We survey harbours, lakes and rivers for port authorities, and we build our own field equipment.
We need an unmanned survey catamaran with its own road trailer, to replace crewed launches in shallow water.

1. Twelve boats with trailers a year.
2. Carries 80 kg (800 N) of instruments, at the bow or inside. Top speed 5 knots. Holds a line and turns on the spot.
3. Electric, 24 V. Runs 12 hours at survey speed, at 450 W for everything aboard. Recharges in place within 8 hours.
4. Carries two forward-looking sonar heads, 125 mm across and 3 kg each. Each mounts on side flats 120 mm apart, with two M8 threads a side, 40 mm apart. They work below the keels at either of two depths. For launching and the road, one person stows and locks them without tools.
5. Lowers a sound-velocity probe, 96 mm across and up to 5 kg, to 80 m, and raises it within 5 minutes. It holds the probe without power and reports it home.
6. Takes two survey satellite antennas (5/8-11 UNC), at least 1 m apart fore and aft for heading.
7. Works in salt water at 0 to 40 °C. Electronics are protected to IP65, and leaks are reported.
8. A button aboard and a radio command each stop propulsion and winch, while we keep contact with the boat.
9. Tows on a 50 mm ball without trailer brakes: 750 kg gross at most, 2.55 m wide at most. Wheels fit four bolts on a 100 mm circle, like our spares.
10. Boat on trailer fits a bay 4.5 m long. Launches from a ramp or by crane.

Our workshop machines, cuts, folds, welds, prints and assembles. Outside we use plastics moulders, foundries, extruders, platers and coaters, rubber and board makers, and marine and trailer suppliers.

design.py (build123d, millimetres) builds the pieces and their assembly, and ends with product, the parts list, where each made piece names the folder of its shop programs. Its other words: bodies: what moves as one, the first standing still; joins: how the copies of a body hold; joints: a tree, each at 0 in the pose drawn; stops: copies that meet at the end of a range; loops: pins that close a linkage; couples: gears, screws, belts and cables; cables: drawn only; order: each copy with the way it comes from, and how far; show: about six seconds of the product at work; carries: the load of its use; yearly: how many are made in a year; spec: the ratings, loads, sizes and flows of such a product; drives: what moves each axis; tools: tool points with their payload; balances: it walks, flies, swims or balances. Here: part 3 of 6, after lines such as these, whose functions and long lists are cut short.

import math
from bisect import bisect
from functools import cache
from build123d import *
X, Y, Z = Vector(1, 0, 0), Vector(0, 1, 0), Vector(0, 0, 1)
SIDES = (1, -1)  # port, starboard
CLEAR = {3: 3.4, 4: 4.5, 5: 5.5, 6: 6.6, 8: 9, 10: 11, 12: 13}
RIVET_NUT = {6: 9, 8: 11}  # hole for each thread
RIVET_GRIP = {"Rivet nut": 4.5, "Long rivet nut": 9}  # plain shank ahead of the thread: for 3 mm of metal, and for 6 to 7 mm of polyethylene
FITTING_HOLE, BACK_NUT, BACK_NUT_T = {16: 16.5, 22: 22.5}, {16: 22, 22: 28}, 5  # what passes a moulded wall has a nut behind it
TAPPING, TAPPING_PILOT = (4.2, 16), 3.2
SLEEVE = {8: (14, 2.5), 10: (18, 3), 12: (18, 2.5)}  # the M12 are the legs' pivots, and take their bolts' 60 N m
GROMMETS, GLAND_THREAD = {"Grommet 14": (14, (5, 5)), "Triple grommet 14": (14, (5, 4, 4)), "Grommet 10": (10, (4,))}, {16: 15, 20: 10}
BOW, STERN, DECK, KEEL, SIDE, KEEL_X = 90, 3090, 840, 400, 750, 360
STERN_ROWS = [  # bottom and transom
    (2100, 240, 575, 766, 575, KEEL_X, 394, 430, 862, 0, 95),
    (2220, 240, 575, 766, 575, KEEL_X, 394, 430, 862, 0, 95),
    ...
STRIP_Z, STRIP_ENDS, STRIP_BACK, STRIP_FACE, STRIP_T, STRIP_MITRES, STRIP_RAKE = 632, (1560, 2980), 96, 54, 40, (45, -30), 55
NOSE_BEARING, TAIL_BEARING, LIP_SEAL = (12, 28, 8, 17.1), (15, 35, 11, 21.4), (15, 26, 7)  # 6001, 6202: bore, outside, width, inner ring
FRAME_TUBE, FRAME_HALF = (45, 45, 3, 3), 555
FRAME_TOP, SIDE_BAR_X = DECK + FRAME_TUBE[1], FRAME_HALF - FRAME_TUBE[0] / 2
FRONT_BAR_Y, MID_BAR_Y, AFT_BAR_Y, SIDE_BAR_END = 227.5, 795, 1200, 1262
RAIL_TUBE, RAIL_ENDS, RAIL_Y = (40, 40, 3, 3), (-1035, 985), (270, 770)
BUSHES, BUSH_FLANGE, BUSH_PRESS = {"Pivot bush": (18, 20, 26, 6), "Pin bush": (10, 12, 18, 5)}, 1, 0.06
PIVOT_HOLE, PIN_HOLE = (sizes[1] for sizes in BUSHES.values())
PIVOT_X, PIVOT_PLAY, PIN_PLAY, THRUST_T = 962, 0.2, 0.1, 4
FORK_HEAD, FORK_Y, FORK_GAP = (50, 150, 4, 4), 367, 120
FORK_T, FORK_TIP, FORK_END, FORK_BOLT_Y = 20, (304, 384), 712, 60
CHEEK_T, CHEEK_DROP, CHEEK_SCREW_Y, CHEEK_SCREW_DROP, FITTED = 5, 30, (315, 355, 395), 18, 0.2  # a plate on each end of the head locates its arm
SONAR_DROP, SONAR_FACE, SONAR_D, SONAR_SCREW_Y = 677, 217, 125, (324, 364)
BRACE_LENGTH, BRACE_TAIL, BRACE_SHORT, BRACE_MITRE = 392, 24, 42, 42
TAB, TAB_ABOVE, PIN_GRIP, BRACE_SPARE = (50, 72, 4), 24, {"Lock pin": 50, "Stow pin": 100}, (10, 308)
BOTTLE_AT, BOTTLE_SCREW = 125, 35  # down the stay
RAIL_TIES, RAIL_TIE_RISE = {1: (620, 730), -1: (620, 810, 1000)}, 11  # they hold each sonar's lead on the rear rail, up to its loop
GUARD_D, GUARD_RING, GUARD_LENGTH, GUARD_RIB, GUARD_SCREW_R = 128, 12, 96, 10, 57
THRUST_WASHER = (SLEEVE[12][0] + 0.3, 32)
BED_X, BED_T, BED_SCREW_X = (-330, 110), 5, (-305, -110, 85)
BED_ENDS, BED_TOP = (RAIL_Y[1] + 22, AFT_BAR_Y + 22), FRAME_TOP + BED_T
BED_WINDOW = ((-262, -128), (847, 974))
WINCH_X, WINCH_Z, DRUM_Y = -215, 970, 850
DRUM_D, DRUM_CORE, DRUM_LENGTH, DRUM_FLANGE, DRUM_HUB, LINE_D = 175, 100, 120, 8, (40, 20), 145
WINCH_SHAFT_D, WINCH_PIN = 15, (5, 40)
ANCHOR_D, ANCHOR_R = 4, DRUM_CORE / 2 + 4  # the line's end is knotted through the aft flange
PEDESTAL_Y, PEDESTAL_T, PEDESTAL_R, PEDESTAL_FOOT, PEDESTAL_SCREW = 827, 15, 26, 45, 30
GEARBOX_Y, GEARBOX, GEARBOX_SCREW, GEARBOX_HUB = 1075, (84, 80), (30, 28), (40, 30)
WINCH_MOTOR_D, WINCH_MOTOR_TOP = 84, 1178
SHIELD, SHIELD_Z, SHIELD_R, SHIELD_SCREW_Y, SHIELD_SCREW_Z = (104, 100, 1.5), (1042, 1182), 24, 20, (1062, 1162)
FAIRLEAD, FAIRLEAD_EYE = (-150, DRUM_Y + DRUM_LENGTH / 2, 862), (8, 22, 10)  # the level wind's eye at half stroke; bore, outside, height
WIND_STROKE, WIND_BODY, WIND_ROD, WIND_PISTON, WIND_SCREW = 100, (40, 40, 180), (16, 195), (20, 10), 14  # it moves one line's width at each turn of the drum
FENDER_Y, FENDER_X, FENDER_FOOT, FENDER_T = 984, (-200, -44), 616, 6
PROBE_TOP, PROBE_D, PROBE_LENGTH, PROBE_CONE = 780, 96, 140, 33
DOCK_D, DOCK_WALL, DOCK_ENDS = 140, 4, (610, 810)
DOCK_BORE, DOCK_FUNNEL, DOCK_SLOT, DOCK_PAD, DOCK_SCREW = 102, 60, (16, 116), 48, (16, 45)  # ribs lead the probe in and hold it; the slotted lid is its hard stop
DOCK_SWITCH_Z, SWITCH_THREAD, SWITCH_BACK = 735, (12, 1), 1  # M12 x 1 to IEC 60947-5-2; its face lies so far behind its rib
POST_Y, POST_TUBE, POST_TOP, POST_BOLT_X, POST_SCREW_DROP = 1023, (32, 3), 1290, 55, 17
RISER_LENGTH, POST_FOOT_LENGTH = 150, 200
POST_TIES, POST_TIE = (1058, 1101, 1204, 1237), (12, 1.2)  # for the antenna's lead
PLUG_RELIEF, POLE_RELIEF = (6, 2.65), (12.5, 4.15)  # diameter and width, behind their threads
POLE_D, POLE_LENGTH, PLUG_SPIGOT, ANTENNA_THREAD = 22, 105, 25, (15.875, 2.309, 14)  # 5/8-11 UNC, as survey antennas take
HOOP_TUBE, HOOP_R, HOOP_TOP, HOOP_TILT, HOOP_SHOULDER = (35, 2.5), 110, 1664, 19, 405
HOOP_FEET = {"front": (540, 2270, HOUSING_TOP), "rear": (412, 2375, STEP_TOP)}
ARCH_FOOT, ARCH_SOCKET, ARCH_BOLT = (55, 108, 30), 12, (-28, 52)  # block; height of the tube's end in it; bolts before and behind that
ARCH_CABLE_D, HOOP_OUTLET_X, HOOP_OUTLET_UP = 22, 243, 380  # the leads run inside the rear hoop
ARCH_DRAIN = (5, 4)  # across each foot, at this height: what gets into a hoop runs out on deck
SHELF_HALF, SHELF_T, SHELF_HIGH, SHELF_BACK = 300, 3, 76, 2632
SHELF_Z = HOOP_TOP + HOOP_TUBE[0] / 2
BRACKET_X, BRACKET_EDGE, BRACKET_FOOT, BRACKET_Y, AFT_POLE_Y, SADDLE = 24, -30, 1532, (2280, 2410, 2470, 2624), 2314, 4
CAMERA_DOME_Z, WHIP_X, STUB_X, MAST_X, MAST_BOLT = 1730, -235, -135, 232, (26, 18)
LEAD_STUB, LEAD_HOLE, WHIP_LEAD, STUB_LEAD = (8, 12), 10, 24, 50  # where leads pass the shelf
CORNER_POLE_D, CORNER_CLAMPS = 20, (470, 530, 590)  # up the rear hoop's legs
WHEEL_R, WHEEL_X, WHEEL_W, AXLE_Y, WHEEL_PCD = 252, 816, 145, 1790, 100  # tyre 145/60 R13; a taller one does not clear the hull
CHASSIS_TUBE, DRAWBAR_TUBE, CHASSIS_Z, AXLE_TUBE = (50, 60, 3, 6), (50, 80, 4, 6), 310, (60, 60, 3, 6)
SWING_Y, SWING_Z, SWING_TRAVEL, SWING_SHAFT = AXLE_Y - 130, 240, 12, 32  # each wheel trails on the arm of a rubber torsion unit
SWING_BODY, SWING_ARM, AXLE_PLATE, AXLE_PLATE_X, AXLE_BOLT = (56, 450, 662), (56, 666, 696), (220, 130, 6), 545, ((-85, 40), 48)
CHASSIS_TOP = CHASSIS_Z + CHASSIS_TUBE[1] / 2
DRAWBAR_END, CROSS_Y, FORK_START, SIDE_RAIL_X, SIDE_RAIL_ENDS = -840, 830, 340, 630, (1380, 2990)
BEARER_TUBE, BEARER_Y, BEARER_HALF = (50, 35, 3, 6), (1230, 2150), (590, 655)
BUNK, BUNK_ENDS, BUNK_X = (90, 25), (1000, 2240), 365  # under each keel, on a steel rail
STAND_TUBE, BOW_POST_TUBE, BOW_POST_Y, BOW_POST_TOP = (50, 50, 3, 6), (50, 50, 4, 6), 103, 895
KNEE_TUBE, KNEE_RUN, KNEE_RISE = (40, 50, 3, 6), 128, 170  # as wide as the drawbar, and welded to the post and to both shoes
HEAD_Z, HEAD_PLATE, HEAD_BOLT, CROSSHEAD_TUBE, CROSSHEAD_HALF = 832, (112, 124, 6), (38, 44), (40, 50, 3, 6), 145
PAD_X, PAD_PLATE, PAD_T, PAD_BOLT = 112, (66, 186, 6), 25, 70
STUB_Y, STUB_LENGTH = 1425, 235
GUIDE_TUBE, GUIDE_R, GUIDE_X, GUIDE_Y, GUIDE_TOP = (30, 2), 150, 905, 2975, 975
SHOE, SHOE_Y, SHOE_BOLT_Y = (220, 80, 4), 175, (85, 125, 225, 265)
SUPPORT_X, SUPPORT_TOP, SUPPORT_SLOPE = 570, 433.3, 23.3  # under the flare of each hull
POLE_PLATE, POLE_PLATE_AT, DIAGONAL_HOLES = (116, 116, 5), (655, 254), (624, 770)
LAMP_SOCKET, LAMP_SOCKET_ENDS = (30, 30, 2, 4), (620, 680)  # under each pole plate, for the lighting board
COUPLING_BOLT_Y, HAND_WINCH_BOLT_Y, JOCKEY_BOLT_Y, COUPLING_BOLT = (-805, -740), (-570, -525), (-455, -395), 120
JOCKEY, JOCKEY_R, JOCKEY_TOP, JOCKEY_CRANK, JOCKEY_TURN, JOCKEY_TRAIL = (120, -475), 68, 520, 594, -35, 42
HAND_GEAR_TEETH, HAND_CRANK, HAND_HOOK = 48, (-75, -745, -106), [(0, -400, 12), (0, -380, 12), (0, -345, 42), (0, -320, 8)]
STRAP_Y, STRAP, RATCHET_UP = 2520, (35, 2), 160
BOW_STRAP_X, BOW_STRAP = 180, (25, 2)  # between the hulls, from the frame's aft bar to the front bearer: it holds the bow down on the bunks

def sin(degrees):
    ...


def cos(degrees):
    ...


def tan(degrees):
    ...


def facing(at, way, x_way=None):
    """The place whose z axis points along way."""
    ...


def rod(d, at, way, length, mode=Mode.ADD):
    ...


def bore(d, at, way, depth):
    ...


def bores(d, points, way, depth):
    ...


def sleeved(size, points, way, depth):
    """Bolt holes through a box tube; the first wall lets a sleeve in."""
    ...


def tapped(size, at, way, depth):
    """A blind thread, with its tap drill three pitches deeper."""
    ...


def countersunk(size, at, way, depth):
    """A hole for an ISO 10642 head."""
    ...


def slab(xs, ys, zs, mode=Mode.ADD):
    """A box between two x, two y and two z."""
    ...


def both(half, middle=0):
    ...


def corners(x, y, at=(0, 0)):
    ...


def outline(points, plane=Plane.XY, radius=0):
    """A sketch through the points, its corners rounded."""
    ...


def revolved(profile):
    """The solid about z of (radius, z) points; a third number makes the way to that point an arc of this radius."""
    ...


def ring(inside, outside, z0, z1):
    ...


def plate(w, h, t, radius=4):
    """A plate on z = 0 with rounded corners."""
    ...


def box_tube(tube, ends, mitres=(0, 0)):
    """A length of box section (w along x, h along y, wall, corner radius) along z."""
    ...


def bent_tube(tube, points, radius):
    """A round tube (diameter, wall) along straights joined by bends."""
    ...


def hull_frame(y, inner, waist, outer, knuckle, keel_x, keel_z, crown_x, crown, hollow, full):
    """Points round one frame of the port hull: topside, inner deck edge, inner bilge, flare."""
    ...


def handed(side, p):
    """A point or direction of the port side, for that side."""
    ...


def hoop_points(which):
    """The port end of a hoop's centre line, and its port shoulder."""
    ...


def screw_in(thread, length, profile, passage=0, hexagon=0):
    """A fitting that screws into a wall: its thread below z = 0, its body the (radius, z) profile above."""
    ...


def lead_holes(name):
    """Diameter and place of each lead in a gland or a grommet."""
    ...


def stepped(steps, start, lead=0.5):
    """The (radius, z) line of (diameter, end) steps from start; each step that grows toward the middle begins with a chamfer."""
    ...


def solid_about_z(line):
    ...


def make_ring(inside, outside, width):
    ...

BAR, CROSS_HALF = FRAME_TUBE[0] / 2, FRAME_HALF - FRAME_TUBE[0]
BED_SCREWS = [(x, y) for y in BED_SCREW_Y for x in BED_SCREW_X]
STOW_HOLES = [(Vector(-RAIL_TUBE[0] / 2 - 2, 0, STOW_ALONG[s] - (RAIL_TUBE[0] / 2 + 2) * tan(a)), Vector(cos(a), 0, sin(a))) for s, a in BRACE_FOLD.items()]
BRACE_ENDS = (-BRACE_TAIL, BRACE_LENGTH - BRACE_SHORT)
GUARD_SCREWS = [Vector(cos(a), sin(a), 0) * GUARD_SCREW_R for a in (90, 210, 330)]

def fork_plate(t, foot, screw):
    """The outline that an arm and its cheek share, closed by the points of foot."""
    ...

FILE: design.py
def make_fork_arm():
    with BuildPart() as p:
        fork_plate(FORK_T, [(y, -FORK_END) for y in FORK_TIP], CLEAR[5])
        bores(8 + FITTED, [(y, -SONAR_DROP, 0) for y in SONAR_SCREW_Y], Z, FORK_T)
    return p.part


def make_brace():
    with BuildPart() as p:
        box_tube(RAIL_TUBE, BRACE_ENDS, (0, -BRACE_MITRE))
        for d, z in ((PIVOT_HOLE, 0), BRACE_SPARE):
            bore(d, (0, -RAIL_TUBE[1] / 2, z), Y, RAIL_TUBE[1])
        for at, way in STOW_HOLES:
            bore(PIN_HOLE, at, way, RAIL_TUBE[0] + 5)
    return p.part


def make_brace_tab():
    with BuildPart() as p:
        with Locations((0, TAB_ABOVE - TAB[1] / 2)):
            add(plate(*TAB, 2))
        bore(PIN_HOLE, (0, 0, 0), Z, TAB[2])
    return p.part


def make_thrust_washer():
    return make_ring(*THRUST_WASHER, THRUST_T)


def make_bush(name):
    inside, outside, flange, length = BUSHES[name]
    return screw_in(outside + BUSH_PRESS, length - BUSH_FLANGE, [(flange / 2, 0), (flange / 2, BUSH_FLANGE), (0, BUSH_FLANGE)], inside)


def make_lock_pin(name):
    return screw_in(BUSHES["Pin bush"][0] - PIN_PLAY, PIN_GRIP[name] + 6, [(10, 0), (10, 6), (7, 8), (7, 16), (0, 16)])


def make_sonar_head():
    """z runs forward from its face, y is up the leg."""
    r, saddle = SONAR_D / 2, [SONAR_FACE - y for y in SONAR_SCREW_Y]
    with BuildPart() as p:
        add(revolved([(0, 0), (r, 0), (r, -30), (r - 2, -30), (r - 2, -60), (r, -60), (r, -72), (45, -80), (45, -215), (38, -222), (0, -222)]))
        add(revolved([(0, 0), (40, 0), (16, 14), (0, 14)]))  # acoustic window
        slab(both(FORK_GAP / 2), both(20), (saddle[0] + 16, saddle[1] - 16))
        rod(30, (0, 0, -190), Y, 72)
        bores(4, GUARD_SCREWS, -Z, 10)
        for s in SIDES:
            bores(8, [(s * FORK_GAP / 2, 0, z) for z in saddle], -s * X, 18)
    return p.part


def make_sonar_band():
    with BuildPart() as p:
        add(ring(SONAR_D - 4, SONAR_D + 2, -60, -30))
    return p.part


def make_sonar_guard():
    r, tip = GUARD_D / 2, GUARD_LENGTH
    with BuildPart(mode=Mode.PRIVATE) as rib:
        with BuildLine() as line:
            ThreePointArc((r - 7, 0, GUARD_RING - 5), (r - 20, 14, tip * 0.55), (8, 9, tip - 12))
        with BuildSketch(Plane(line.line @ 0, z_dir=line.line % 0)):
            Circle(GUARD_RIB / 2)
        sweep()
    with BuildPart() as p:
        add(revolved([(r - 14, 0), (r, 0), (r, GUARD_RING), (r - 14, GUARD_RING)]))
        add(revolved([(0, tip - 26), (23, tip - 26), (23, tip - 14), (8, tip, -20), (0, tip)]))
        with PolarLocations(0, 6):
            add(rib.part)
        with Locations(Pos(0, 0, tip + 14) * Rot(0, 90, 0)):
            Torus(16, 4.5)  # eye for a lanyard
        bores(CLEAR[4], GUARD_SCREWS, Z, GUARD_RING)
    return p.part


def make_rail_tie():
    """Round the rear rail and the lead that lies on it; z runs along the rail."""
    half, (wide, t) = RAIL_TUBE[0] / 2, POST_TIE
    inside = outline([(-half, -half), (half, -half), (half, half), (0, half + RAIL_TIE_RISE), (-half, half)], radius=RAIL_TUBE[3])
    with BuildPart() as p:
        with BuildSketch():
            offset(inside, t)
            add(inside, mode=Mode.SUBTRACT)
        extrude(amount=wide / 2, both=True)
    return p.part


def make_bottle():
    """The sonar's junction bottle; it lies along z, its foot on x = 0."""
    with BuildPart() as p:
        rod(56, (-36, 0, -55), Z, 115)
        slab((-14, 0), both(14), both(BOTTLE_SCREW + 10))
        bores(6, [(0, 0, z) for z in both(BOTTLE_SCREW)], -X, 15)
    return p.part


def make_bottle_fitting():
    """Its bright end caps, bands and glands."""
    with BuildPart() as p:
        with Locations((-36, 0, 0)):
            add(revolved([(0, -100), (13, -100), (13, -75), (33, -75), (33, -50), (28.01, -50), (28.01, -55), (0, -55)]))
            add(revolved([(0, 60), (35, 60), (35, 80), (12, 80), (12, 105), (0, 105)]))
            add(ring(56.02, 64, -4, 8))
        slab((-14, 0), both(14), both(BOTTLE_SCREW + 10), Mode.SUBTRACT)
        for x, y in ((-67, 0), (-36, 31), (-36, -31)):
            rod(5, (x, y, -52), Z, 114)
    return p.part


# ================================================================ winch and antenna post
GEARBOX_FRONT = GEARBOX_Y - GEARBOX[0] / 2
WINCH_PINS = (DRUM_Y + DRUM_LENGTH + DRUM_HUB[1] / 2, GEARBOX_FRONT - GEARBOX_HUB[1] + 12)
WINCH_SHAFT_LINE = stepped([(NOSE_BEARING[0], PEDESTAL_Y + PEDESTAL_T), (WINCH_SHAFT_D - 0.04, GEARBOX_FRONT - 5)], PEDESTAL_Y - 4)
WINCH_SCREWS = [(x, PEDESTAL_Y + PEDESTAL_T / 2) for x in both(PEDESTAL_SCREW, WINCH_X)] + corners(*GEARBOX_SCREW, (WINCH_X, GEARBOX_Y))
FENDER_BACK = FENDER_Y + FENDER_T
DOCK_SCREWS, WIND_SCREWS = corners(*DOCK_SCREW, (FAIRLEAD[0], DOCK_SWITCH_Z)), corners(WIND_SCREW, WIND_SCREW, FAIRLEAD[::2])
SWITCH_LENGTH = FENDER_BACK - FAIRLEAD[1] - DOCK_BORE / 2 - SWITCH_BACK
SHIELD_FRONT, SHIELD_MID = GEARBOX_Y - SHIELD[1] / 2, sum(SHIELD_Z) / 2
POST_FOOT = BED_TOP + 2 * FRAME_TUBE[1]
PLUG_LINE = stepped([(POST_TUBE[0] - 2 * POST_TUBE[1] - 0.1, 0), (POST_TUBE[0], 5), (8, 19)], -PLUG_SPIGOT)
POLE_LINE = stepped([(POLE_D, POLE_LENGTH), (ANTENNA_THREAD[0], POLE_LENGTH + ANTENNA_THREAD[2])], 0)


def make_winch_bed():
    with BuildPart() as p:
        for xs, ys, mode in ((BED_X, BED_ENDS, Mode.ADD), (*BED_WINDOW, Mode.SUBTRACT)):
            with Locations((sum(xs) / 2, sum(ys) / 2)):
                add(plate(xs[1] - xs[0], ys[1] - ys[0], BED_T, 6), mode=mode)
        bores(CLEAR[6], [(*xy, 0) for xy in BED_SCREWS + WINCH_SCREWS], Z, BED_T)
        bores(CLEAR[8], [(x, POST_Y, 0) for x in both(POST_BOLT_X)], Z, BED_T)
    return p.part


def make_probe_fender():
    with BuildPart() as p:
        with Locations((sum(FENDER_X) / 2, (FENDER_FOOT + FRAME_TOP) / 2)):
            add(plate(FENDER_X[1] - FENDER_X[0], FRAME_TOP - FENDER_FOOT, FENDER_T, 5))
        for d, points in ((FAIRLEAD_EYE[1] + 4, [FAIRLEAD[::2]]), (CLEAR[4], DOCK_SCREWS + WIND_SCREWS), (SWITCH_THREAD[0], [(FAIRLEAD[0], DOCK_SWITCH_Z)])):
            bores(d, [(*xy, 0) for xy in points], Z, FENDER_T)
    return p.part


def make_pedestal():
    """y is down; the bearing goes in from z = PEDESTAL_T."""
    foot = WINCH_Z - BED_TOP
    with BuildPart() as p:
        with BuildSketch():
            with BuildLine():
                Polyline((-PEDESTAL_R, 0), (-PEDESTAL_FOOT, foot - 22), (-PEDESTAL_FOOT, foot), (PEDESTAL_FOOT, foot), (PEDESTAL_FOOT, foot - 22), (PEDESTAL_R, 0))
                ThreePointArc((PEDESTAL_R, 0), (0, -PEDESTAL_R), (-PEDESTAL_R, 0))
            make_face()
        extrude(amount=PEDESTAL_T, dir=Z)
        bore(20, (0, 0, 0), Z, PEDESTAL_T)
        bore(NOSE_BEARING[1], (0, 0, PEDESTAL_T), -Z, NOSE_BEARING[2])
        for x in both(PEDESTAL_SCREW):
            tapped(6, (x, foot, PEDESTAL_T / 2), -Y, 13)
    return p.part


def make_winch_shaft():
    with BuildPart() as p:
        add(solid_about_z(WINCH_SHAFT_LINE))
        bores(WINCH_PIN[0], [(-WINCH_SHAFT_D, 0, y) for y in WINCH_PINS], X, 2 * WINCH_SHAFT_D)
    return p.part


def make_drum():
    r, core, hub, end = DRUM_D / 2, DRUM_CORE / 2, DRUM_HUB[0] / 2, DRUM_LENGTH + DRUM_HUB[1]
    with BuildPart() as p:
        add(revolved([(0, 0), (r, 0), (r, DRUM_FLANGE), (core, DRUM_FLANGE), (core, DRUM_LENGTH - DRUM_FLANGE), (r, DRUM_LENGTH - DRUM_FLANGE), (r, DRUM_LENGTH), (hub, DRUM_LENGTH), (hub, end), (0, end)]))
        bore(WINCH_SHAFT_D, (0, 0, 0), Z, end)
        bore(WINCH_PIN[0], (-hub, 0, WINCH_PINS[0] - DRUM_Y), X, 2 * hub)
        bore(ANCHOR_D, (0, ANCHOR_R, DRUM_LENGTH), -Z, DRUM_FLANGE)
    return p.part


def make_gearmotor():
    """Worm gearbox with its motor upright; the origin is on the output axis."""
    length, w = GEARBOX
    foot, top, lug = BED_TOP - WINCH_Z, WINCH_MOTOR_TOP - WINCH_Z, SHIELD[0] / 2 - SHIELD[2]
    with BuildPart() as p:
        with Locations((0, 0, foot)):
            add(plate(w, length, 45 - foot, 6))
        rod(WINCH_MOTOR_D - 6, (0, 0, 45), Z, 15)
        rod(WINCH_MOTOR_D, (0, 0, 60), Z, top - 60)
        rod(18, (0, 0, 30), Y, length / 2 + 16)
        for z in SHIELD_SCREW_Z:
            slab(both(lug), both(8, SHIELD_SCREW_Y), both(8, z - WINCH_Z))
            for s in SIDES:
                bore(4, (s * lug, SHIELD_SCREW_Y, z - WINCH_Z), -s * X, 9)
        bore(30.1, (0, -length / 2, 0), Y, 60)
        bores(6, [(*xy, foot) for xy in corners(*GEARBOX_SCREW)], Z, 13)
    return p.part


def make_gearmotor_output():
    d, length = GEARBOX_HUB
    with BuildPart() as p:
        add(revolved([(WINCH_SHAFT_D / 2, -length), (d / 2, -length), (d / 2, -0.3), (15, -0.3), (15, 60), (0, 60), (0, -3), (WINCH_SHAFT_D / 2, -3)]))
        bore(WINCH_PIN[0], (-d / 2, 0, WINCH_PINS[1] - GEARBOX_FRONT), X, d)
    return p.part


def bent_section(points, radii, plane):
    """A sketch through the points, each corner with its own radius."""
    with BuildSketch(mode=Mode.PRIVATE) as sketch:
        add(outline(points))
        for point, radius in zip(points, radii):
            if radius:
                fillet(sketch.vertices().sort_by_distance(point)[0], radius)
    return plane * sketch.sketch


def make_motor_shield():
    (w, deep, t), r, half = SHIELD, SHIELD_R, (SHIELD_Z[1] - SHIELD_Z[0]) / 2
    points = [(w / 2, deep), (w / 2, 0), (-w / 2, 0), (-w / 2, deep), (t - w / 2, deep), (t - w / 2, t), (w / 2 - t, t), (w / 2 - t, deep)]
    with BuildPart() as p:
        extrude(bent_section(points, (0, r + t, r + t, 0, 0, r, r, 0), Plane.XZ), half, both=True)
        bores(CLEAR[4], [(-w / 2, SHIELD_MID - z, deep / 2 + SHIELD_SCREW_Y) for z in SHIELD_SCREW_Z], X, w)
    return p.part


def make_level_wind():
    """The actuator's body; z runs aft from its nose."""
    w, h, length = WIND_BODY
    chamber = FAIRLEAD[1] + WIND_ROD[1] - WIND_PISTON[1] - WIND_STROKE / 2 - FENDER_BACK
    with BuildPart() as p:
        add(plate(w, h, length, 5))
        rod(12, (0, 0, length - 40), X, w / 2 + 8)
        bore(WIND_ROD[0] + 0.1, (0, 0, 0), Z, chamber)
        bore(WIND_PISTON[0] + 0.1, (0, 0, chamber), Z, WIND_STROKE + WIND_PISTON[1])
        bores(4, [(*xy, 0) for xy in corners(WIND_SCREW, WIND_SCREW)], Z, 10)
    return p.part


def make_fairlead():
    """The actuator's rod, with the eye that the line runs through."""
    (hole, outside, high), (d, length) = FAIRLEAD_EYE, WIND_ROD
    lip = (hole + high) / 2 - 0.5
    with BuildPart() as p:
        add(revolved([(hole / 2, 0), (lip, -high / 2, -high / 2), (outside / 2, -high / 2), (outside / 2, high / 2), (lip, high / 2), (hole / 2, 0.2, -high / 2)]))
        rod(high - 1, (0, outside / 2 - 2, 0), Y, 8)
        rod(d, (0, outside / 2 + 2, 0), Y, length - outside / 2 - 2)
        rod(WIND_PISTON[0], (0, length, 0), -Y, WIND_PISTON[1])
    return p.part


def make_probe_dock():
    """It stands about z; its broad aft rib carries it on the fender and holds the switch."""
    (foot, top), r, back = DOCK_ENDS, DOCK_D / 2, FENDER_Y - FAIRLEAD[1]
    inside, lid = r - DOCK_WALL, top - DOCK_WALL - 1
    with BuildPart(mode=Mode.PRIVATE) as rib:
        extrude(outline([(inside, foot), (inside + 1, foot), (inside + 1, lid), (DOCK_BORE / 2, lid), (DOCK_BORE / 2, foot + DOCK_FUNNEL)], Plane.YZ), DOCK_WALL / 2 + 1, both=True)
    with BuildPart() as p:
        add(revolved([(0, top), (0, lid), (inside, lid), (inside, foot + 2), (inside + 2, foot), (r, foot), (r, top)]))
        with PolarLocations(0, 5, 60, 300):
            add(rib.part)
        extrude(outline([(inside + 1, foot + 2), (back, foot + DOCK_FUNNEL), (back, top), (DOCK_BORE / 2, top), (DOCK_BORE / 2, foot + DOCK_FUNNEL)], Plane.YZ), DOCK_PAD / 2, both=True)
        with BuildSketch(Plane.XY.offset(top)):
            SlotOverall(*DOCK_SLOT[::-1], rotation=90)
        extrude(amount=lid - top, mode=Mode.SUBTRACT)
        bore(SWITCH_THREAD[0] + 1, (0, back, DOCK_SWITCH_Z), -Y, back)
        bores(TAPPING_PILOT, [(x, back, z) for x, z in corners(*DOCK_SCREW, (0, DOCK_SWITCH_Z))], -Y, TAPPING[1] - FENDER_T + 4)
    return p.part


def make_probe():
    r = PROBE_D / 2
    with BuildPart() as p:
        add(revolved([(0, 16), (5, 16), (7, 0), (r, -PROBE_CONE), (r, 6 - PROBE_LENGTH), (r - 6, -PROBE_LENGTH), (10, -PROBE_LENGTH), (10, -PROBE_LENGTH - 30), (0, -PROBE_LENGTH - 30)]))
    return p.part


def make_dock_switch():
    # Its lock nut is drawn fast
    return screw_in(SWITCH_THREAD[0], SWITCH_LENGTH, [(6, 22), (0, 22)], hexagon=17)


def make_post_tube(length):
    with BuildPart() as p:
        box_tube(FRAME_TUBE, both(length / 2))
        sleeved(8, [(0, BAR, x) for x in both(POST_BOLT_X)], -Y, 2 * BAR)
    return p.part


def make_post_riser():
    return make_post_tube(RISER_LENGTH)


def make_post_foot():
    return make_post_tube(POST_FOOT_LENGTH)


def make_antenna_post():
    with BuildPart() as p:
        add(ring(POST_TUBE[0] - 2 * POST_TUBE[1], POST_TUBE[0], 0, POST_TOP - 5 - POST_FOOT))
        bore(4, (0, POST_TUBE[0] / 2, 20), -Y, 5)  # drain
        bore(CLEAR[6], (0, -POST_TUBE[0] / 2, POST_TOP - 5 - POST_FOOT - POST_SCREW_DROP), Y, 5)
    return p.part


def make_post_plug():
    with BuildPart() as p:
        add(solid_about_z(PLUG_LINE))
        add(ring(PLUG_RELIEF[0], 8, 5, 5 + PLUG_RELIEF[1]), mode=Mode.SUBTRACT)
        tapped(6, (0, -PLUG_LINE[1][0], -POST_SCREW_DROP), Y, 15)
    return p.part


def make_antenna_pole():
    with BuildPart() as p:
        add(solid_about_z(POLE_LINE))
        add(ring(POLE_RELIEF[0], POLE_D, POLE_LENGTH, POLE_LENGTH + POLE_RELIEF[1]), mode=Mode.SUBTRACT)
        tapped(8, (0, 0, 0), Z, 16)
    return p.part


def make_gnss_antenna():
    with BuildPart() as p:
        add(revolved([(0, 16), (ANTENNA_THREAD[0] / 2, 16), (ANTENNA_THREAD[0] / 2, 0), (18, 0), (20, 8), (62, 22), (84, 26), (84, 42), (50, 52), (0, 58, -220)]))
        rod(14, (36, 20, 16), -Z, 14)
    return p.part


# ================================================================ arch
def hoop_line(which):
    foot, shoulder = hoop_points(which)
    return [foot, shoulder, handed(-1, shoulder), handed(-1, foot)]


def hoop_leg(s):
    """The place whose z runs up a leg of the rear hoop, and whose x points outboard."""
    foot, shoulder = (handed(s, q) for q in hoop_points("rear"))
    way = (shoulder - foot).normalized()
    return facing(foot, way, s * X - way * way.dot(s * X))


HOOP_LEGS = {s: hoop_leg(s) for s in SIDES}
# Outlets for the leads: grommet, place on the skin, way in.
HOOP_OUTLETS = ([(name, Vector(s * HOOP_OUTLET_X, hoop_points("rear")[1].Y, HOOP_TOP - HOOP_TUBE[0] / 2), Z) for s, name in zip(SIDES, GROMMETS)]
                + [("Grommet 10", (at * Pos(HOOP_TUBE[0] / 2, 0, HOOP_OUTLET_UP)).position, -at.x_axis.direction) for at in HOOP_LEGS.values()])


def make_front_hoop():
    with BuildPart() as p:
        bent_tube(HOOP_TUBE, hoop_line("front"), HOOP_R)
    return p.part


def make_rear_hoop():
    with BuildPart() as p:
        bent_tube(HOOP_TUBE, hoop_line("rear"), HOOP_R)
        for name, at, way in HOOP_OUTLETS:
            bore(GROMMETS[name][0], at, way, 6)
    return p.part


ARCH_FOOT_Y = sum(ARCH_BOLT) / 2
SOCKET_D = HOOP_TUBE[0] + 0.3

def make_arch_foot():
    w, length, high = ARCH_FOOT
    with BuildPart() as p:
        slab(both(w / 2), both(length / 2, ARCH_FOOT_Y), (0, high))
        bore(SOCKET_D, (0, 0, ARCH_SOCKET), (0, sin(HOOP_TILT), cos(HOOP_TILT)), high)
        bores(CLEAR[8], [(0, y, 0) for y in ARCH_BOLT], Z, high)
        bore(ARCH_CABLE_D, (0, 0, 0), Z, ARCH_SOCKET + 5)
        bore(ARCH_DRAIN[0], (-w / 2, 0, ARCH_DRAIN[1]), X, w)
    return p.part


SHELF_DEEP = SHELF_BACK - hoop_points("front")[1].Y + 18
WHIP_Y = SHELF_BACK - 90
# Holes in the shelf's upright flange (x, z), and the stub antenna's grommet in its floor (x, y).
DOME_SCREWS = [(x, CAMERA_DOME_Z) for x in both(20)]
STUB_SCREWS = [(STUB_X, z) for z in both(11, SHELF_Z + 42)]
STUB_GROMMET = (STUB_X, SHELF_BACK - STUB_LEAD)
MAST_SCREWS = corners(*MAST_BOLT, (MAST_X, SHELF_Z + 44))


def make_antenna_shelf():
    t = SHELF_T
    points = [(-SHELF_DEEP, 0), (0, 0), (0, SHELF_HIGH), (-t, SHELF_HIGH), (-t, t), (-SHELF_DEEP, t)]
    with BuildPart() as p:
        extrude(bent_section(points, (0, 2 * t + 1, 0, 0, t + 1, 0), Plane.YZ), SHELF_HALF, both=True)
        for d, holes in ((CLEAR[4], DOME_SCREWS + STUB_SCREWS), (CLEAR[6], MAST_SCREWS), (LEAD_HOLE, [(0, CAMERA_DOME_Z)])):
            bores(d, [(x, 0, z - SHELF_Z) for x, z in holes], -Y, t)
        for d, (x, y) in ((CLEAR[6], (WHIP_X, WHIP_Y)), (LEAD_HOLE, (WHIP_X, WHIP_Y + WHIP_LEAD)), (LEAD_HOLE, STUB_GROMMET)):
            bore(d, (x, y - SHELF_BACK, 0), Z, t)
    return p.part


def make_antenna_bracket():
    """The web lies on z = 0; x runs forward and y up from the foot of the pole."""
    t, r = SHELF_T, SHELF_T + 1
    front, knee, heel, back = (AFT_POLE_Y - y for y in BRACKET_Y)
    top, reach = HOOP_TOP - HOOP_TUBE[0] / 2 + SADDLE - BRACKET_FOOT, BRACKET_X - BRACKET_EDGE
    with BuildPart() as p:
        extrude(outline([(front, r + t), (front, top - 16), (knee, top), (back, top), (heel, r + t + 8), (heel, r + t)]), t)
        extrude(bent_section([(r + t + 1, 0), (0, 0), (0, reach), (t, reach), (t, t), (r + t + 1, t)], (0, r + t, 0, 0, r, 0), Plane.YZ.offset(heel)), front - heel, dir=X)
        bore(CLEAR[8], (0, 0, BRACKET_X), Y, t)
        bores(HOOP_TUBE[0] + 0.1, [(AFT_POLE_Y - hoop_points(which)[1].Y, HOOP_TOP - BRACKET_FOOT, 0) for which in HOOP_FEET], Z, t)
    return p.part


def make_bracket_cheek():
    """The bracket's second wall, on the free edge of its foot; it keeps the pole from being leaned over."""
    front, knee, heel, back = (AFT_POLE_Y - y for y in BRACKET_Y)
    top = HOOP_TOP - HOOP_TUBE[0] / 2 + SADDLE - BRACKET_FOOT
    with BuildPart() as p:
        extrude(outline([(front, 0), (front, top - 16), (knee, top), (back, top), (heel, 15), (heel, 0)]), SHELF_T)
        bores(HOOP_TUBE[0] + 0.1, [(AFT_POLE_Y - hoop_points(which)[1].Y, HOOP_TOP - BRACKET_FOOT, 0) for which in HOOP_FEET], Z, SHELF_T)
    return p.part


def make_dome_camera():
    """z runs forward from the shelf's flange."""
    with BuildPart() as p:
        add(revolved([(0, 0), (36, 0), (36, 46), (42, 68, -42), (27, 100, -42), (0, 100)]))
        rod(LEAD_STUB[0], (0, 0, 0), -Z, LEAD_STUB[1])
        bores(4, [(x, 0, 0) for x, z in DOME_SCREWS], Z, 9)
    return p.part


def make_camera_lens():
    with BuildPart() as p:
        add(revolved([(0, 100), (25, 100), (24, 106), (0, 108)]))
    return p.part


def make_whip_antenna():
    with BuildPart() as p:
        add(revolved([(0, 0), (44, 0), (44, 9), (12, 14), (7, 30), (2, 44), (2, 105), (5, 107), (5, 155), (2, 157), (2, 200), (4, 202), (4, 235), (1.5, 237), (1.5, 415), (0, 415)]))
        rod(LEAD_STUB[0], (0, WHIP_LEAD, 0), -Z, LEAD_STUB[1])
        bore(6, (0, 0, 0), Z, 16)
    return p.part


def make_stub_antenna():
    with BuildPart() as p:
        slab(both(12), (-24, 0), both(26))
        with Locations((0, -12, 26)):
            add(revolved([(0, 0), (8, 0), (8, 20), (2.5, 30), (2, 455), (4, 457), (4, 465), (0, 465)]))
        rod(LEAD_STUB[0], (0, -24, -10), -Y, LEAD_STUB[1])
        bores(4, [(0, 0, z) for z in both(11)], -Y, 9)
    return p.part


def make_mast_antenna():
    with BuildPart() as p:
        slab(both(MAST_BOLT[0] + 10), (0, 30), both(MAST_BOLT[1] + 10))
        with Locations((0, 15, MAST_BOLT[1] + 10)):
            add(revolved([(0, 0), (12, 0), (12, 120), (10, 130), (7, 720), (0, 722)]))
        bores(6, [(x, 0, z) for x, z in corners(*MAST_BOLT)], Y, 16)
    return p.part


CORNER_OFF = (HOOP_TUBE[0] + CORNER_POLE_D) / 2


def make_corner_pole(top):
    """The stalk of the lamp or of the mushroom antenna; z runs up the hoop's leg."""
    with BuildPart() as p:
        add(revolved([(0, CORNER_CLAMPS[0] - 60), (7, CORNER_CLAMPS[0] - 60), (7, CORNER_CLAMPS[0] - 20), (CORNER_POLE_D / 2, CORNER_CLAMPS[0] - 20), (CORNER_POLE_D / 2, 715), (top, 722), (top, 738), (0, 738)]))
    return p.part


def make_mushroom_head():
    with BuildPart() as p:
        add(revolved([(0, 738), (32, 738), (32, 748), (0, 778, -33)]))
    return p.part


def make_lamp_head():
    with BuildPart() as p:
        add(revolved([(0, 738), (14, 738), (14, 778), (16, 778), (16, 785), (0, 785)]))
    return p.part


def make_hose_clamp():
    big, small = HOOP_TUBE[0] / 2, CORNER_POLE_D / 2
    lean = math.degrees(math.asin((big - small) / CORNER_OFF))
    with BuildPart() as p:
        for gap, mode in ((0.7, Mode.ADD), (0, Mode.SUBTRACT)):
            a, b = Vector(sin(lean), cos(lean)) * (big + gap), X * CORNER_OFF + Vector(sin(lean), cos(lean)) * (small + gap)
            with BuildSketch():
                with BuildLine():
                    Line(a, b)
                    ThreePointArc(b, (CORNER_OFF + small + gap, 0), (b.X, -b.Y))
                    Line((b.X, -b.Y), (a.X, -a.Y))
                    ThreePointArc((a.X, -a.Y), (-big - gap, 0), a)
                make_face()
            extrude(amount=6, both=True, mode=mode)
        # The worm's housing, without the worm
        for gap, mode in ((0.6, Mode.ADD), (0, Mode.SUBTRACT)):
            slab((-big - 6 - gap, -big - 0.7), both(5), both(3 + gap), mode)
        for z in both(3.3):
            slab((-big - 0.8, -big - 0.2), both(3), both(0.3, z))
    return p.part


# ================================================================ trailer
CHASSIS_W, CHASSIS_H = CHASSIS_TUBE[:2]
DRAWBAR_Z, DRAWBAR_FOOT = CHASSIS_TOP - DRAWBAR_TUBE[1] / 2, CHASSIS_TOP - DRAWBAR_TUBE[1]  # its top is level with the chassis
DIAGONAL = Vector(SIDE_RAIL_X - CHASSIS_W / 2, SIDE_RAIL_ENDS[0] - FORK_START)
SPLAY = DIAGONAL.get_angle(Y)
KNEE = Vector(0, -KNEE_RUN, KNEE_RISE)
CROSS_END = CHASSIS_W / 2 + (CROSS_Y - FORK_START) * tan(SPLAY) - CHASSIS_W / 2 / cos(SPLAY)
BUNK_FOOT, GUIDE_Z = KEEL - BUNK[1], CHASSIS_TOP - CHASSIS_H - GUIDE_TUBE[0] / 2
GUIDE_LINE = [(SIDE_RAIL_X - CHASSIS_W, 0, GUIDE_Z), (GUIDE_X, 0, GUIDE_Z), (GUIDE_X, 0, GUIDE_TOP)]
WHEEL_BOLTS = [Vector(cos(a), sin(a), 0) * WHEEL_PCD / 2 for a in range(45, 360, 90)]
HUB_FACE, DISC_T = 26, 5  # outboard of the tyre's middle
# Section, ends, mitres; the tubes whose ends are welded shut have a drain near each end for the zinc bath.
TRAILER_TUBES = {"drawbar": (DRAWBAR_TUBE, (DRAWBAR_END, CROSS_Y - CHASSIS_W / 2), (0, 0)), "diagonal": (CHASSIS_TUBE, (0, DIAGONAL.length), (SPLAY - 90, SPLAY / 2)),
                 "side_rail": (CHASSIS_TUBE, SIDE_RAIL_ENDS, (-SPLAY / 2, 0)), "cross_member": (CHASSIS_TUBE, both(CROSS_END), (-SPLAY, SPLAY)),
                 "axle": (AXLE_TUBE, both(SIDE_RAIL_X - CHASSIS_W / 2), (0, 0)),
                 "bunk_rail": (BEARER_TUBE, (BEARER_Y[0] + BEARER_TUBE[0] / 2, BEARER_Y[1] - BEARER_TUBE[0] / 2), (0, 0)),
                 "front_bearer": (BEARER_TUBE, both(BEARER_HALF[0]), (0, 0)), "rear_bearer": (BEARER_TUBE, both(BEARER_HALF[1]), (0, 0)),
                 "bow_post": (BOW_POST_TUBE, (CHASSIS_TOP, BOW_POST_TOP), (0, 0)), "knee": (KNEE_TUBE, (0, KNEE.length), (KNEE.get_angle(Z), KNEE.get_angle(Z) - 90)),
                 "crosshead": (CROSSHEAD_TUBE, both(CROSSHEAD_HALF), (0, 0)), "step": (STAND_TUBE, (0, STUB_LENGTH), (0, 0)), "lamp_socket": (LAMP_SOCKET, LAMP_SOCKET_ENDS, (0, 0)),
                 "side_support": (STAND_TUBE, (BUNK_FOOT, SUPPORT_TOP), (0, SUPPORT_SLOPE))}


def make_trailer_tube(name):
    tube, ends, mitres = TRAILER_TUBES[name]
    with BuildPart() as p:
        box_tube(tube, ends, mitres)
        if name == "drawbar":
            level = DRAWBAR_Z - CHASSIS_Z  # jockey wheel and bow post are bolted at the chassis's mid-height
            sleeved(10, [(0, tube[1] / 2, y) for y in COUPLING_BOLT_Y + HAND_WINCH_BOLT_Y], -Y, tube[1])
            sleeved(10, [(-CHASSIS_W / 2, level, y) for y in JOCKEY_BOLT_Y], X, CHASSIS_W)
            bores(CLEAR[10], [(-CHASSIS_W / 2, level, y) for y in SHOE_BOLT_Y], X, CHASSIS_W)
        if name == "diagonal":
            bores(14, [(tube[0] / 2, 0, z) for z in DIAGONAL_HOLES], -X, tube[2])
        if name.endswith("bearer"):
            sleeved(8, [(0, -tube[1] / 2, x) for x in both(BUNK_X)], Y, tube[1])
        elif name == "side_support":
            bore(12, (0, -tube[1] / 2, ends[0] + 20), Y, tube[1])
        elif name not in ("crosshead", "lamp_socket"):
            bores(12, [(-tube[0] / 2, 0, z) for z in (ends[0] + 90, ends[1] - 90)], X, tube[2])
    return p.part


def make_guide_pole():
    with BuildPart() as p:
        bent_tube(GUIDE_TUBE, GUIDE_LINE, GUIDE_R)
    return p.part


def make_bunk():
    with BuildPart() as p:
        slab(both(BUNK[0] / 2), both(BUNK[1] / 2), BUNK_ENDS)
        for y in BEARER_Y:
            countersunk(8, (0, -BUNK[1] / 2, y), Y, BUNK[1])
    return p.part


def make_post_shoe():
    with BuildPart() as p:
        add(plate(*SHOE))
        bores(CLEAR[10], [(y - SHOE_Y, (CHASSIS_H - SHOE[1]) / 2, 0) for y in SHOE_BOLT_Y], Z, SHOE[2])
    return p.part


def make_head_plate():
    with BuildPart() as p:
        add(plate(*HEAD_PLATE))
        bores(CLEAR[10], [(*xy, 0) for xy in corners(*HEAD_BOLT)], Z, HEAD_PLATE[2])
    return p.part


def make_pad_plate():
    with BuildPart() as p:
        add(plate(*PAD_PLATE))
        bores(CLEAR[8], [(0, y, 0) for y in both(PAD_BOLT)], Z, PAD_PLATE[2])
    return p.part


def make_rubber_pad():
    with BuildPart() as p:
        add(plate(*PAD_PLATE[:2], PAD_T))
        bores(8, [(0, y, 0) for y in both(PAD_BOLT)], Z, 17)
    return p.part


def make_pole_plate():
    with BuildPart() as p:
        add(plate(*POLE_PLATE))
    return p.part


AXLE_BOLTS = [(x, y) for x in AXLE_BOLT[0] for y in both(AXLE_BOLT[1])]
AXLE_PLATE_Z = CHASSIS_TOP - CHASSIS_H - AXLE_PLATE[2]
SWING_REACH = Vector(0, AXLE_Y - SWING_Y, WHEEL_R - SWING_Z)


def make_axle_plate():
    with BuildPart() as p:
        add(plate(*AXLE_PLATE))
        bores(CLEAR[10], [(*xy, 0) for xy in AXLE_BOLTS], Z, AXLE_PLATE[2])
    return p.part


def make_torsion_unit():
    # Its flange lies under z = 0, and x runs outboard. The rubber cords round its shaft are undrawn
    side, *ends = SWING_BODY
    xs, z = [x - AXLE_PLATE_X for x in ends], SWING_Z - AXLE_PLATE_Z
    with BuildPart() as p:
        with Locations((0, 0, -AXLE_PLATE[2])):
            add(make_axle_plate())
        slab(xs, both(side / 2), both(side / 2, z))
        bore(SWING_SHAFT + 0.1, (xs[0] + 6, 0, z), X, xs[1] - xs[0])
    return p.part


def make_stub_axle():
    """The trailing arm; z runs outboard from the middle of the tyre, and x from the pivot to the wheel."""
    reach, wide, (inner, outer) = SWING_REACH.length, SWING_ARM[0], (x - WHEEL_X for x in SWING_ARM[1:])
    with BuildPart() as p:
        with BuildSketch(Plane.XY.offset(inner)):
            with Locations((-reach / 2, 0)):
                SlotCenterToCenter(reach, wide)
        extrude(amount=outer - inner)
        rod(SWING_SHAFT, (-reach, 0, inner), -Z, SWING_ARM[1] - SWING_BODY[1] - 6.2)
        rod(30, (0, 0, outer), Z, 20 - outer)
    return p.part


def make_hub():
    with BuildPart() as p:
        add(revolved([(15.05, -70), (30, -70), (34, HUB_FACE - 16), (66, HUB_FACE - 16), (66, HUB_FACE), (28, HUB_FACE), (26, 62), (0, 66), (0, 20), (15.05, 20)]))
        bores(12, [at + Z * HUB_FACE for at in WHEEL_BOLTS], -Z, 16)
    return p.part


def make_rim():
    face = HUB_FACE + DISC_T
    with BuildPart() as p:
        add(revolved([(28.5, HUB_FACE), (72, HUB_FACE), (100, 50), (122, 50), (148, 26), (148, -14), (162, -24), (162, -57), (182, -61), (182, -58), (165, -54), (165, 54), (182, 58), (182, 61),
                      (162, 57), (160, 38), (148, 32), (124, 54), (98, 54), (70, face), (28.5, face)]))
        bores(CLEAR[12], [at + Z * HUB_FACE for at in WHEEL_BOLTS], Z, DISC_T)
        bores(20, [Vector(cos(a), sin(a), 0) * 135 + Z * 20 for a in range(0, 360, 36)], Z, 40)
    return p.part


def make_tyre():
    half, r = WHEEL_W / 2, WHEEL_R
    tread = [point for z in (-34, 0, 34) for point in ((r, z - 3), (r - 6, z - 3), (r - 6, z + 3), (r, z + 3))]
    with BuildPart() as p:
        add(revolved([(165, -54), (182, -58), (200, -half), (232, 3 - half), (r, 18 - half, -24), *tread, (r, half - 18), (232, half - 3, -24), (200, half), (182, 58), (165, 54)]))
    return p.part


def make_coupling():
    # For a 50 mm ball to ISO 1103; it stands on the drawbar, whose top is z = 0. Its catch is undrawn, and its two bolts are drawn fast
    ball = DRAWBAR_END - 95
    with BuildPart() as p:
        extrude(outline([(ball, 2), (DRAWBAR_END, 0), (COUPLING_BOLT_Y[1] + 25, 0), (COUPLING_BOLT_Y[1] + 25, 24), (DRAWBAR_END + 20, 24), (DRAWBAR_END + 20, 34), (DRAWBAR_END - 30, 92), (ball + 15, 84), (ball, 42)], Plane.YZ.offset(-25)), 50)
        with Locations((0, ball, 10)):
            Sphere(33)
        rod(18, (-36, DRAWBAR_END - 15, 26), X, 72)
        with Locations((0, ball, 4)):
            Sphere(25, mode=Mode.SUBTRACT)
        bore(50, (0, ball, 4), -Z, 40)
        with Locations(*[(0, y, 24) for y in COUPLING_BOLT_Y]):
            add(make_hex_bolt(10, COUPLING_BOLT))
    return p.part


def make_coupling_handle():
    with BuildPart() as p:
        extrude(outline([(DRAWBAR_END - 30, 92), (DRAWBAR_END - 15, 74.6), (DRAWBAR_END + 85, 78), (DRAWBAR_END + 92, 92), (DRAWBAR_END + 80, 100)], Plane.YZ.offset(-13)), 26)
    return p.part


HAND_DRUM = Vector(0, HAND_WINCH_BOLT_Y[0] - 80, 73)


def make_hand_winch():
    # Its pinion and pawl are undrawn, and its drum and crank are drawn fast
    front, back = HAND_DRUM.Y - 50, HAND_WINCH_BOLT_Y[1] + 18
    with BuildPart() as p:
        slab(both(52), (front, back), (0, 6))
        slab(both(14), (HAND_WINCH_BOLT_Y[0] - 14, back), (0, 24))
        for x in (-52, 47):
            extrude(outline([(front + 20, 0), (back, 0), (back, 74), (front + 65, 88), (front + 30, 88)], Plane.YZ.offset(x)), 5)
        rod(14, HAND_DRUM - X * 58, X, 116)
        rod(16, (-58, back - 40, 54), X, 110)
        for y in HAND_WINCH_BOLT_Y:  # the heads of its frame's bolts
            extrude(Plane((52, y - 6, 38), Y, X) * hexagonal(FLATS[10]), 7)
        bent_tube((12, 0), [(-56, back - 40, 54), (HAND_CRANK[0], back - 40, 54), HAND_CRANK, Vector(HAND_CRANK) - X * 16], 10)
        bores(10, [(0, y, 0) for y in HAND_WINCH_BOLT_Y], Z, 22)
    return p.part


def make_hand_winch_drum():
    with BuildPart() as p:
        add(revolved([(7, -42), (64, -42), (64, -35), (25, -35), (25, 35), (60, 35), (60, 39), (7, 39)]))
        with Locations((0, 0, -38)):
            with PolarLocations(64, HAND_GEAR_TEETH):
                Box(9, 4, 10, mode=Mode.SUBTRACT)
        bores(12, [Vector(cos(a), sin(a), 0) * 40 + Z * 35 for a in range(0, 360, 60)], Z, 4)
    return p.part


def make_hand_winch_strap():
    """Wound on the drum, with its end lying along the drawbar."""
    start, end = HAND_DRUM + Vector(0, 15, 49), HAND_HOOK[0]
    with BuildPart() as p:
        with Locations(facing(HAND_DRUM, X, Y)):
            add(ring(50, 112, -35, 35))
        extrude(outline([(start.Y, start.Z), (end[1], end[2] - 1), (end[1], end[2] + 1), (start.Y, start.Z + 2)], Plane.YZ), 25, both=True)
    return p.part


def make_hand_winch_hook():
    with BuildPart() as p:
        bent_tube((10, 0), HAND_HOOK, 14)
    return p.part


def make_jockey_cap():
    with BuildPart() as p:
        add(revolved([(0, 0), (24, 0), (24, 8), (21, 12), (0, 12)]))
    return p.part


CASTOR = Pos(*JOCKEY) * Rot(0, 0, JOCKEY_TURN)


def make_jockey():
    # Its crank, leg and castor are drawn fast
    (x, y), fork = JOCKEY, 2 * JOCKEY_R + 12
    with BuildPart(mode=Mode.PRIVATE) as castor:
        slab(both(34), both(26), (fork, fork + 14))
        for side in (-34, 29):
            extrude(outline([(26, fork), (-26, fork), (-JOCKEY_TRAIL - 18, JOCKEY_R + 2), (-JOCKEY_TRAIL - 4, JOCKEY_R - 16), (16, JOCKEY_R + 26)], Plane.YZ.offset(side)), 5)
        rod(16, (-40, -JOCKEY_TRAIL, JOCKEY_R), X, 80)
    with BuildPart() as p:
        rod(48, (x, y, fork), Z, JOCKEY_TOP - fork)
        slab((CHASSIS_W / 2, 60), (y - 25, JOCKEY_BOLT_Y[1] + 22), both(52, CHASSIS_Z - 8))
        with Locations(across(y + 15, CHASSIS_Z - 8, 60)):  # the swivel's rim
            add(plate(78, 100, 12, 16))
            add(plate(68, 90, 12, 11), mode=Mode.SUBTRACT)
        rod(60, (60, y + 10, CHASSIS_Z - 8), X, 45)
        add(CASTOR * castor.part)
        bent_tube((10, 0), [(x, y, JOCKEY_TOP - 20), (x + 62, y, JOCKEY_TOP - 20), (x + 105, y, JOCKEY_CRANK), (x + 125, y, JOCKEY_CRANK)], 14)
        rod(22, (x, y, JOCKEY_TOP - 20), X, 32)
        bent_tube((10, 0), [(x + 15, y + 10, CHASSIS_Z + 28), (x + 62, y + 10, CHASSIS_Z + 70), (x + 74, y + 10, CHASSIS_Z + 30)], 12)  # the clamp's handle
        bores(10, [(CHASSIS_W / 2, at, CHASSIS_Z) for at in JOCKEY_BOLT_Y], X, 32)
    return p.part


def make_jockey_wheel():
    with BuildPart() as p:
        add(revolved([(8, -26), (20, -26), (24, -14), (50, -14), (54, -22), (JOCKEY_R, -10, -16), (JOCKEY_R, 10), (54, 22, -16), (50, 14), (24, 14), (20, 26), (8, 26)]))
    return p.part


def make_tie_down():
    """The strap from one side rail over both hulls to the other."""
    rail = SIDE_RAIL_X + CHASSIS_W / 2
    topside = [(q.X, q.Z) for q in hull_frame(*STERN_ROWS[2])[:12] if STRIP_Z + 90 < q.Z < DECK]
    line = [Vector(p) for p in [(rail, CHASSIS_TOP - 50), (rail, CHASSIS_TOP), *[(SIDE + STRIP_T, z) for z in both(STRIP_FACE / 2, STRIP_Z)], *topside, (575, DECK)]]
    line += [Vector(-q.X, q.Y) for q in line[::-1]]
    ways = [(b - a).normalized() for a, b in zip(line, line[1:])]
    outer = [q + (a + b).cross(Z) * STRAP[1] / (1 + a.dot(b)) for q, a, b in zip(line, ways[:1] + ways, ways + ways[-1:])]
    with BuildPart() as p:
        extrude(outline(line + outer[::-1]), STRAP[0] / 2, both=True)
        for s in SIDES:  # a turn round each side rail
            for more, mode in ((STRAP[1], Mode.ADD), (0, Mode.SUBTRACT)):
                slab(both(CHASSIS_W / 2 + more, s * SIDE_RAIL_X), both(CHASSIS_H / 2 + more, CHASSIS_Z), both(STRAP[0] / 2), mode)
    return p.part


STRAP_RISE = Vector(SIDE + STRIP_T - SIDE_RAIL_X - CHASSIS_W / 2, 0, STRIP_Z - STRIP_FACE / 2 - CHASSIS_TOP).normalized()
RATCHET = facing(Vector(SIDE_RAIL_X + CHASSIS_W / 2, STRAP_Y, CHASSIS_TOP) + STRAP_RISE * RATCHET_UP, Y.cross(STRAP_RISE), Y) * Pos(0, 0, STRAP[1])


def make_strap_ratchet():
    # It lies on the strap, and its lever is drawn shut
    half = STRAP[0] / 2
    with BuildPart() as p:
        slab(both(half + 4), both(45), (0, 22))
        slab(both(half + 1), both(45), (2, 22), Mode.SUBTRACT)
        rod(20, (-half - 7, 25, 14), X, 2 * half + 14)
        rod(10, (-half - 4, -36, 18), X, 2 * half + 8)
    return p.part


def make_bow_strap():
    """One loop with its ratchet, drawn in y and z."""
    (front, aft), (near, far), (w, t) = both(BAR, AFT_BAR_Y), both(BEARER_TUBE[0] / 2, BEARER_Y[0]), BOW_STRAP
    inside = outline([(front, DECK), (near, CHASSIS_TOP), (far, CHASSIS_TOP), (far, BUNK_FOOT), (aft, FRAME_TOP), (front, FRAME_TOP)]).wire()
    with BuildPart() as p:
        extrude(Face(inside.offset_2d(t, Kind.INTERSECTION), [inside]), w / 2, both=True)
        with Locations(facing(((front + near) / 2 - 9, (DECK + CHASSIS_TOP) / 2), (near - front, CHASSIS_TOP - DECK), Z)):
            Box(w + 8, 18, 90)
    return p.part


# ================================================================ standard parts
FLATS = {6: 10, 8: 13, 10: 16, 12: 18}


def hexagonal(flats, z=0):
    with BuildSketch(Plane.XY.offset(z), mode=Mode.PRIVATE) as sketch:
        RegularPolygon(flats / 2, 6, major_radius=False)
    return sketch.sketch


def shank(d, length):
    return [(0, -length), (d / 2 - 0.5, -length), (d / 2, 0.5 - length), (d / 2, 0)]


@cache
def make_hex_bolt(d, length):
    with BuildPart() as p:
        add(revolved([*shank(d, length), (0, 0)]))
        extrude(hexagonal(FLATS[d]), {6: 4, 8: 5.3, 10: 6.4, 12: 7.5}[d])
    return p.part


@cache
def make_socket_screw(d, length, head="cap"):
    wide = {"cap": {3: 5.5, 4: 7, 5: 8.5, 6: 10}, "button": {6: 10.5}, "sunk": {5: 11.2, 8: 17.92}}[head][d] / 2
    top = {"cap": d, "button": 0.55 * d, "sunk": 0}[head]
    line = {"cap": [*shank(d, length), (wide, 0), (wide, top)], "button": [*shank(d, length), (wide, 0), (wide, 0.5), (0.4 * d, top, -d)],
            "sunk": [*shank(d, length)[:3], (d / 2, d / 2 - wide), (wide, 0)]}[head]
    with BuildPart() as p:
        add(revolved([*line, (0, top)]))
        extrude(hexagonal((0.8 if head == "cap" else 0.65) * d, top), -0.4 * d, mode=Mode.SUBTRACT)
    return p.part


@cache
def make_lock_nut(d):
    metal, whole = {8: (6.8, 9.2), 10: (8.4, 11.4), 12: (10.8, 14.4)}[d]
    with BuildPart() as p:
        extrude(hexagonal(FLATS[d]), metal)
        rod(FLATS[d] - 1, (0, 0, metal), Z, whole - metal)
        bore(d, (0, 0, 0), Z, whole)
    return p.part


@cache
def make_rivet_nut(kind, d):
    # Closed-end and flush; it reaches down from z = 0. Its ribs, its bulge, and the sealing ring under its head, are undrawn
    grip = RIVET_GRIP[kind]
    with BuildPart() as p:
        rod(RIVET_NUT[d], (0, 0, 0), -Z, grip + 1.5 * d + 8)
        bore(d + 0.6, (0, 0, 0), -Z, grip)
        bore(d, (0, 0, 0), -Z, grip + 1.5 * d + 5)
    return p.part


def make_back_nut(d):
    with BuildPart() as p:
        extrude(hexagonal(BACK_NUT[d]), BACK_NUT_T)
        bore(d, (0, 0, 0), Z, BACK_NUT_T)
    return p.part


def make_tapping_screw():
    d, length = TAPPING
    with BuildPart() as p:
        add(revolved([(0, -length), (0.4, -length), (d / 2, 0.8 * d - length), (d / 2, 0), (4, 0), (4, 2), (2.6, 3.5), (0, 3.5)]))
    return p.part


def make_sleeve(d, length):
    outside, wall = SLEEVE[d]
    return make_ring(outside - 2 * wall, outside - PIVOT_PLAY * (d == 12), length)


def make_grommet(name):
    hole = GROMMETS[name][0]
    with BuildPart() as p:
        add(screw_in(hole, 4, [(hole / 2 + 2, 0), (hole / 2 + 2, 2), (0, 2)]))
        for lead, at in lead_holes(name):
            bore(lead, at + Z * 2, -Z, 6)
    return p.part


def make_pole_cap():
    return screw_in(GUIDE_TUBE[0] - 2 * GUIDE_TUBE[1] + 0.8, 12, [(GUIDE_TUBE[0] / 2, 0), (GUIDE_TUBE[0] / 2, 3), (0, 4)])


def make_lifting_eye():
    # Its collar is drawn down flat on the beam and its sleeve, and its ring swivels on the bolt toward the sling; it is drawn fast
    with BuildPart() as p:
        add(revolved([*shank(10, 70), (15, 0), (15, 6), (10, 11), (0, 11)]))
        with Locations(Pos(0, 0, 24) * Rot(0, 90, 0)):
            Torus(17, 4.5)
    return p.part


def make_bearing_ring(sizes, inner):
    bore_d, outside, width, race = sizes
    return make_ring(bore_d, race, width) if inner else make_ring(race + 0.1, outside, width)


def make_pin(d, length):
    with BuildPart() as p:
        add(solid_about_z(stepped([(d, length)], 0, 0.4)))
    return p.part


# ================================================================ where each copy goes, and in which order
PLACES, BODIES, JOINS = {}, {"boat": []}, []
NAME = {1: "port", -1: "starboard"}
HERE = Location()
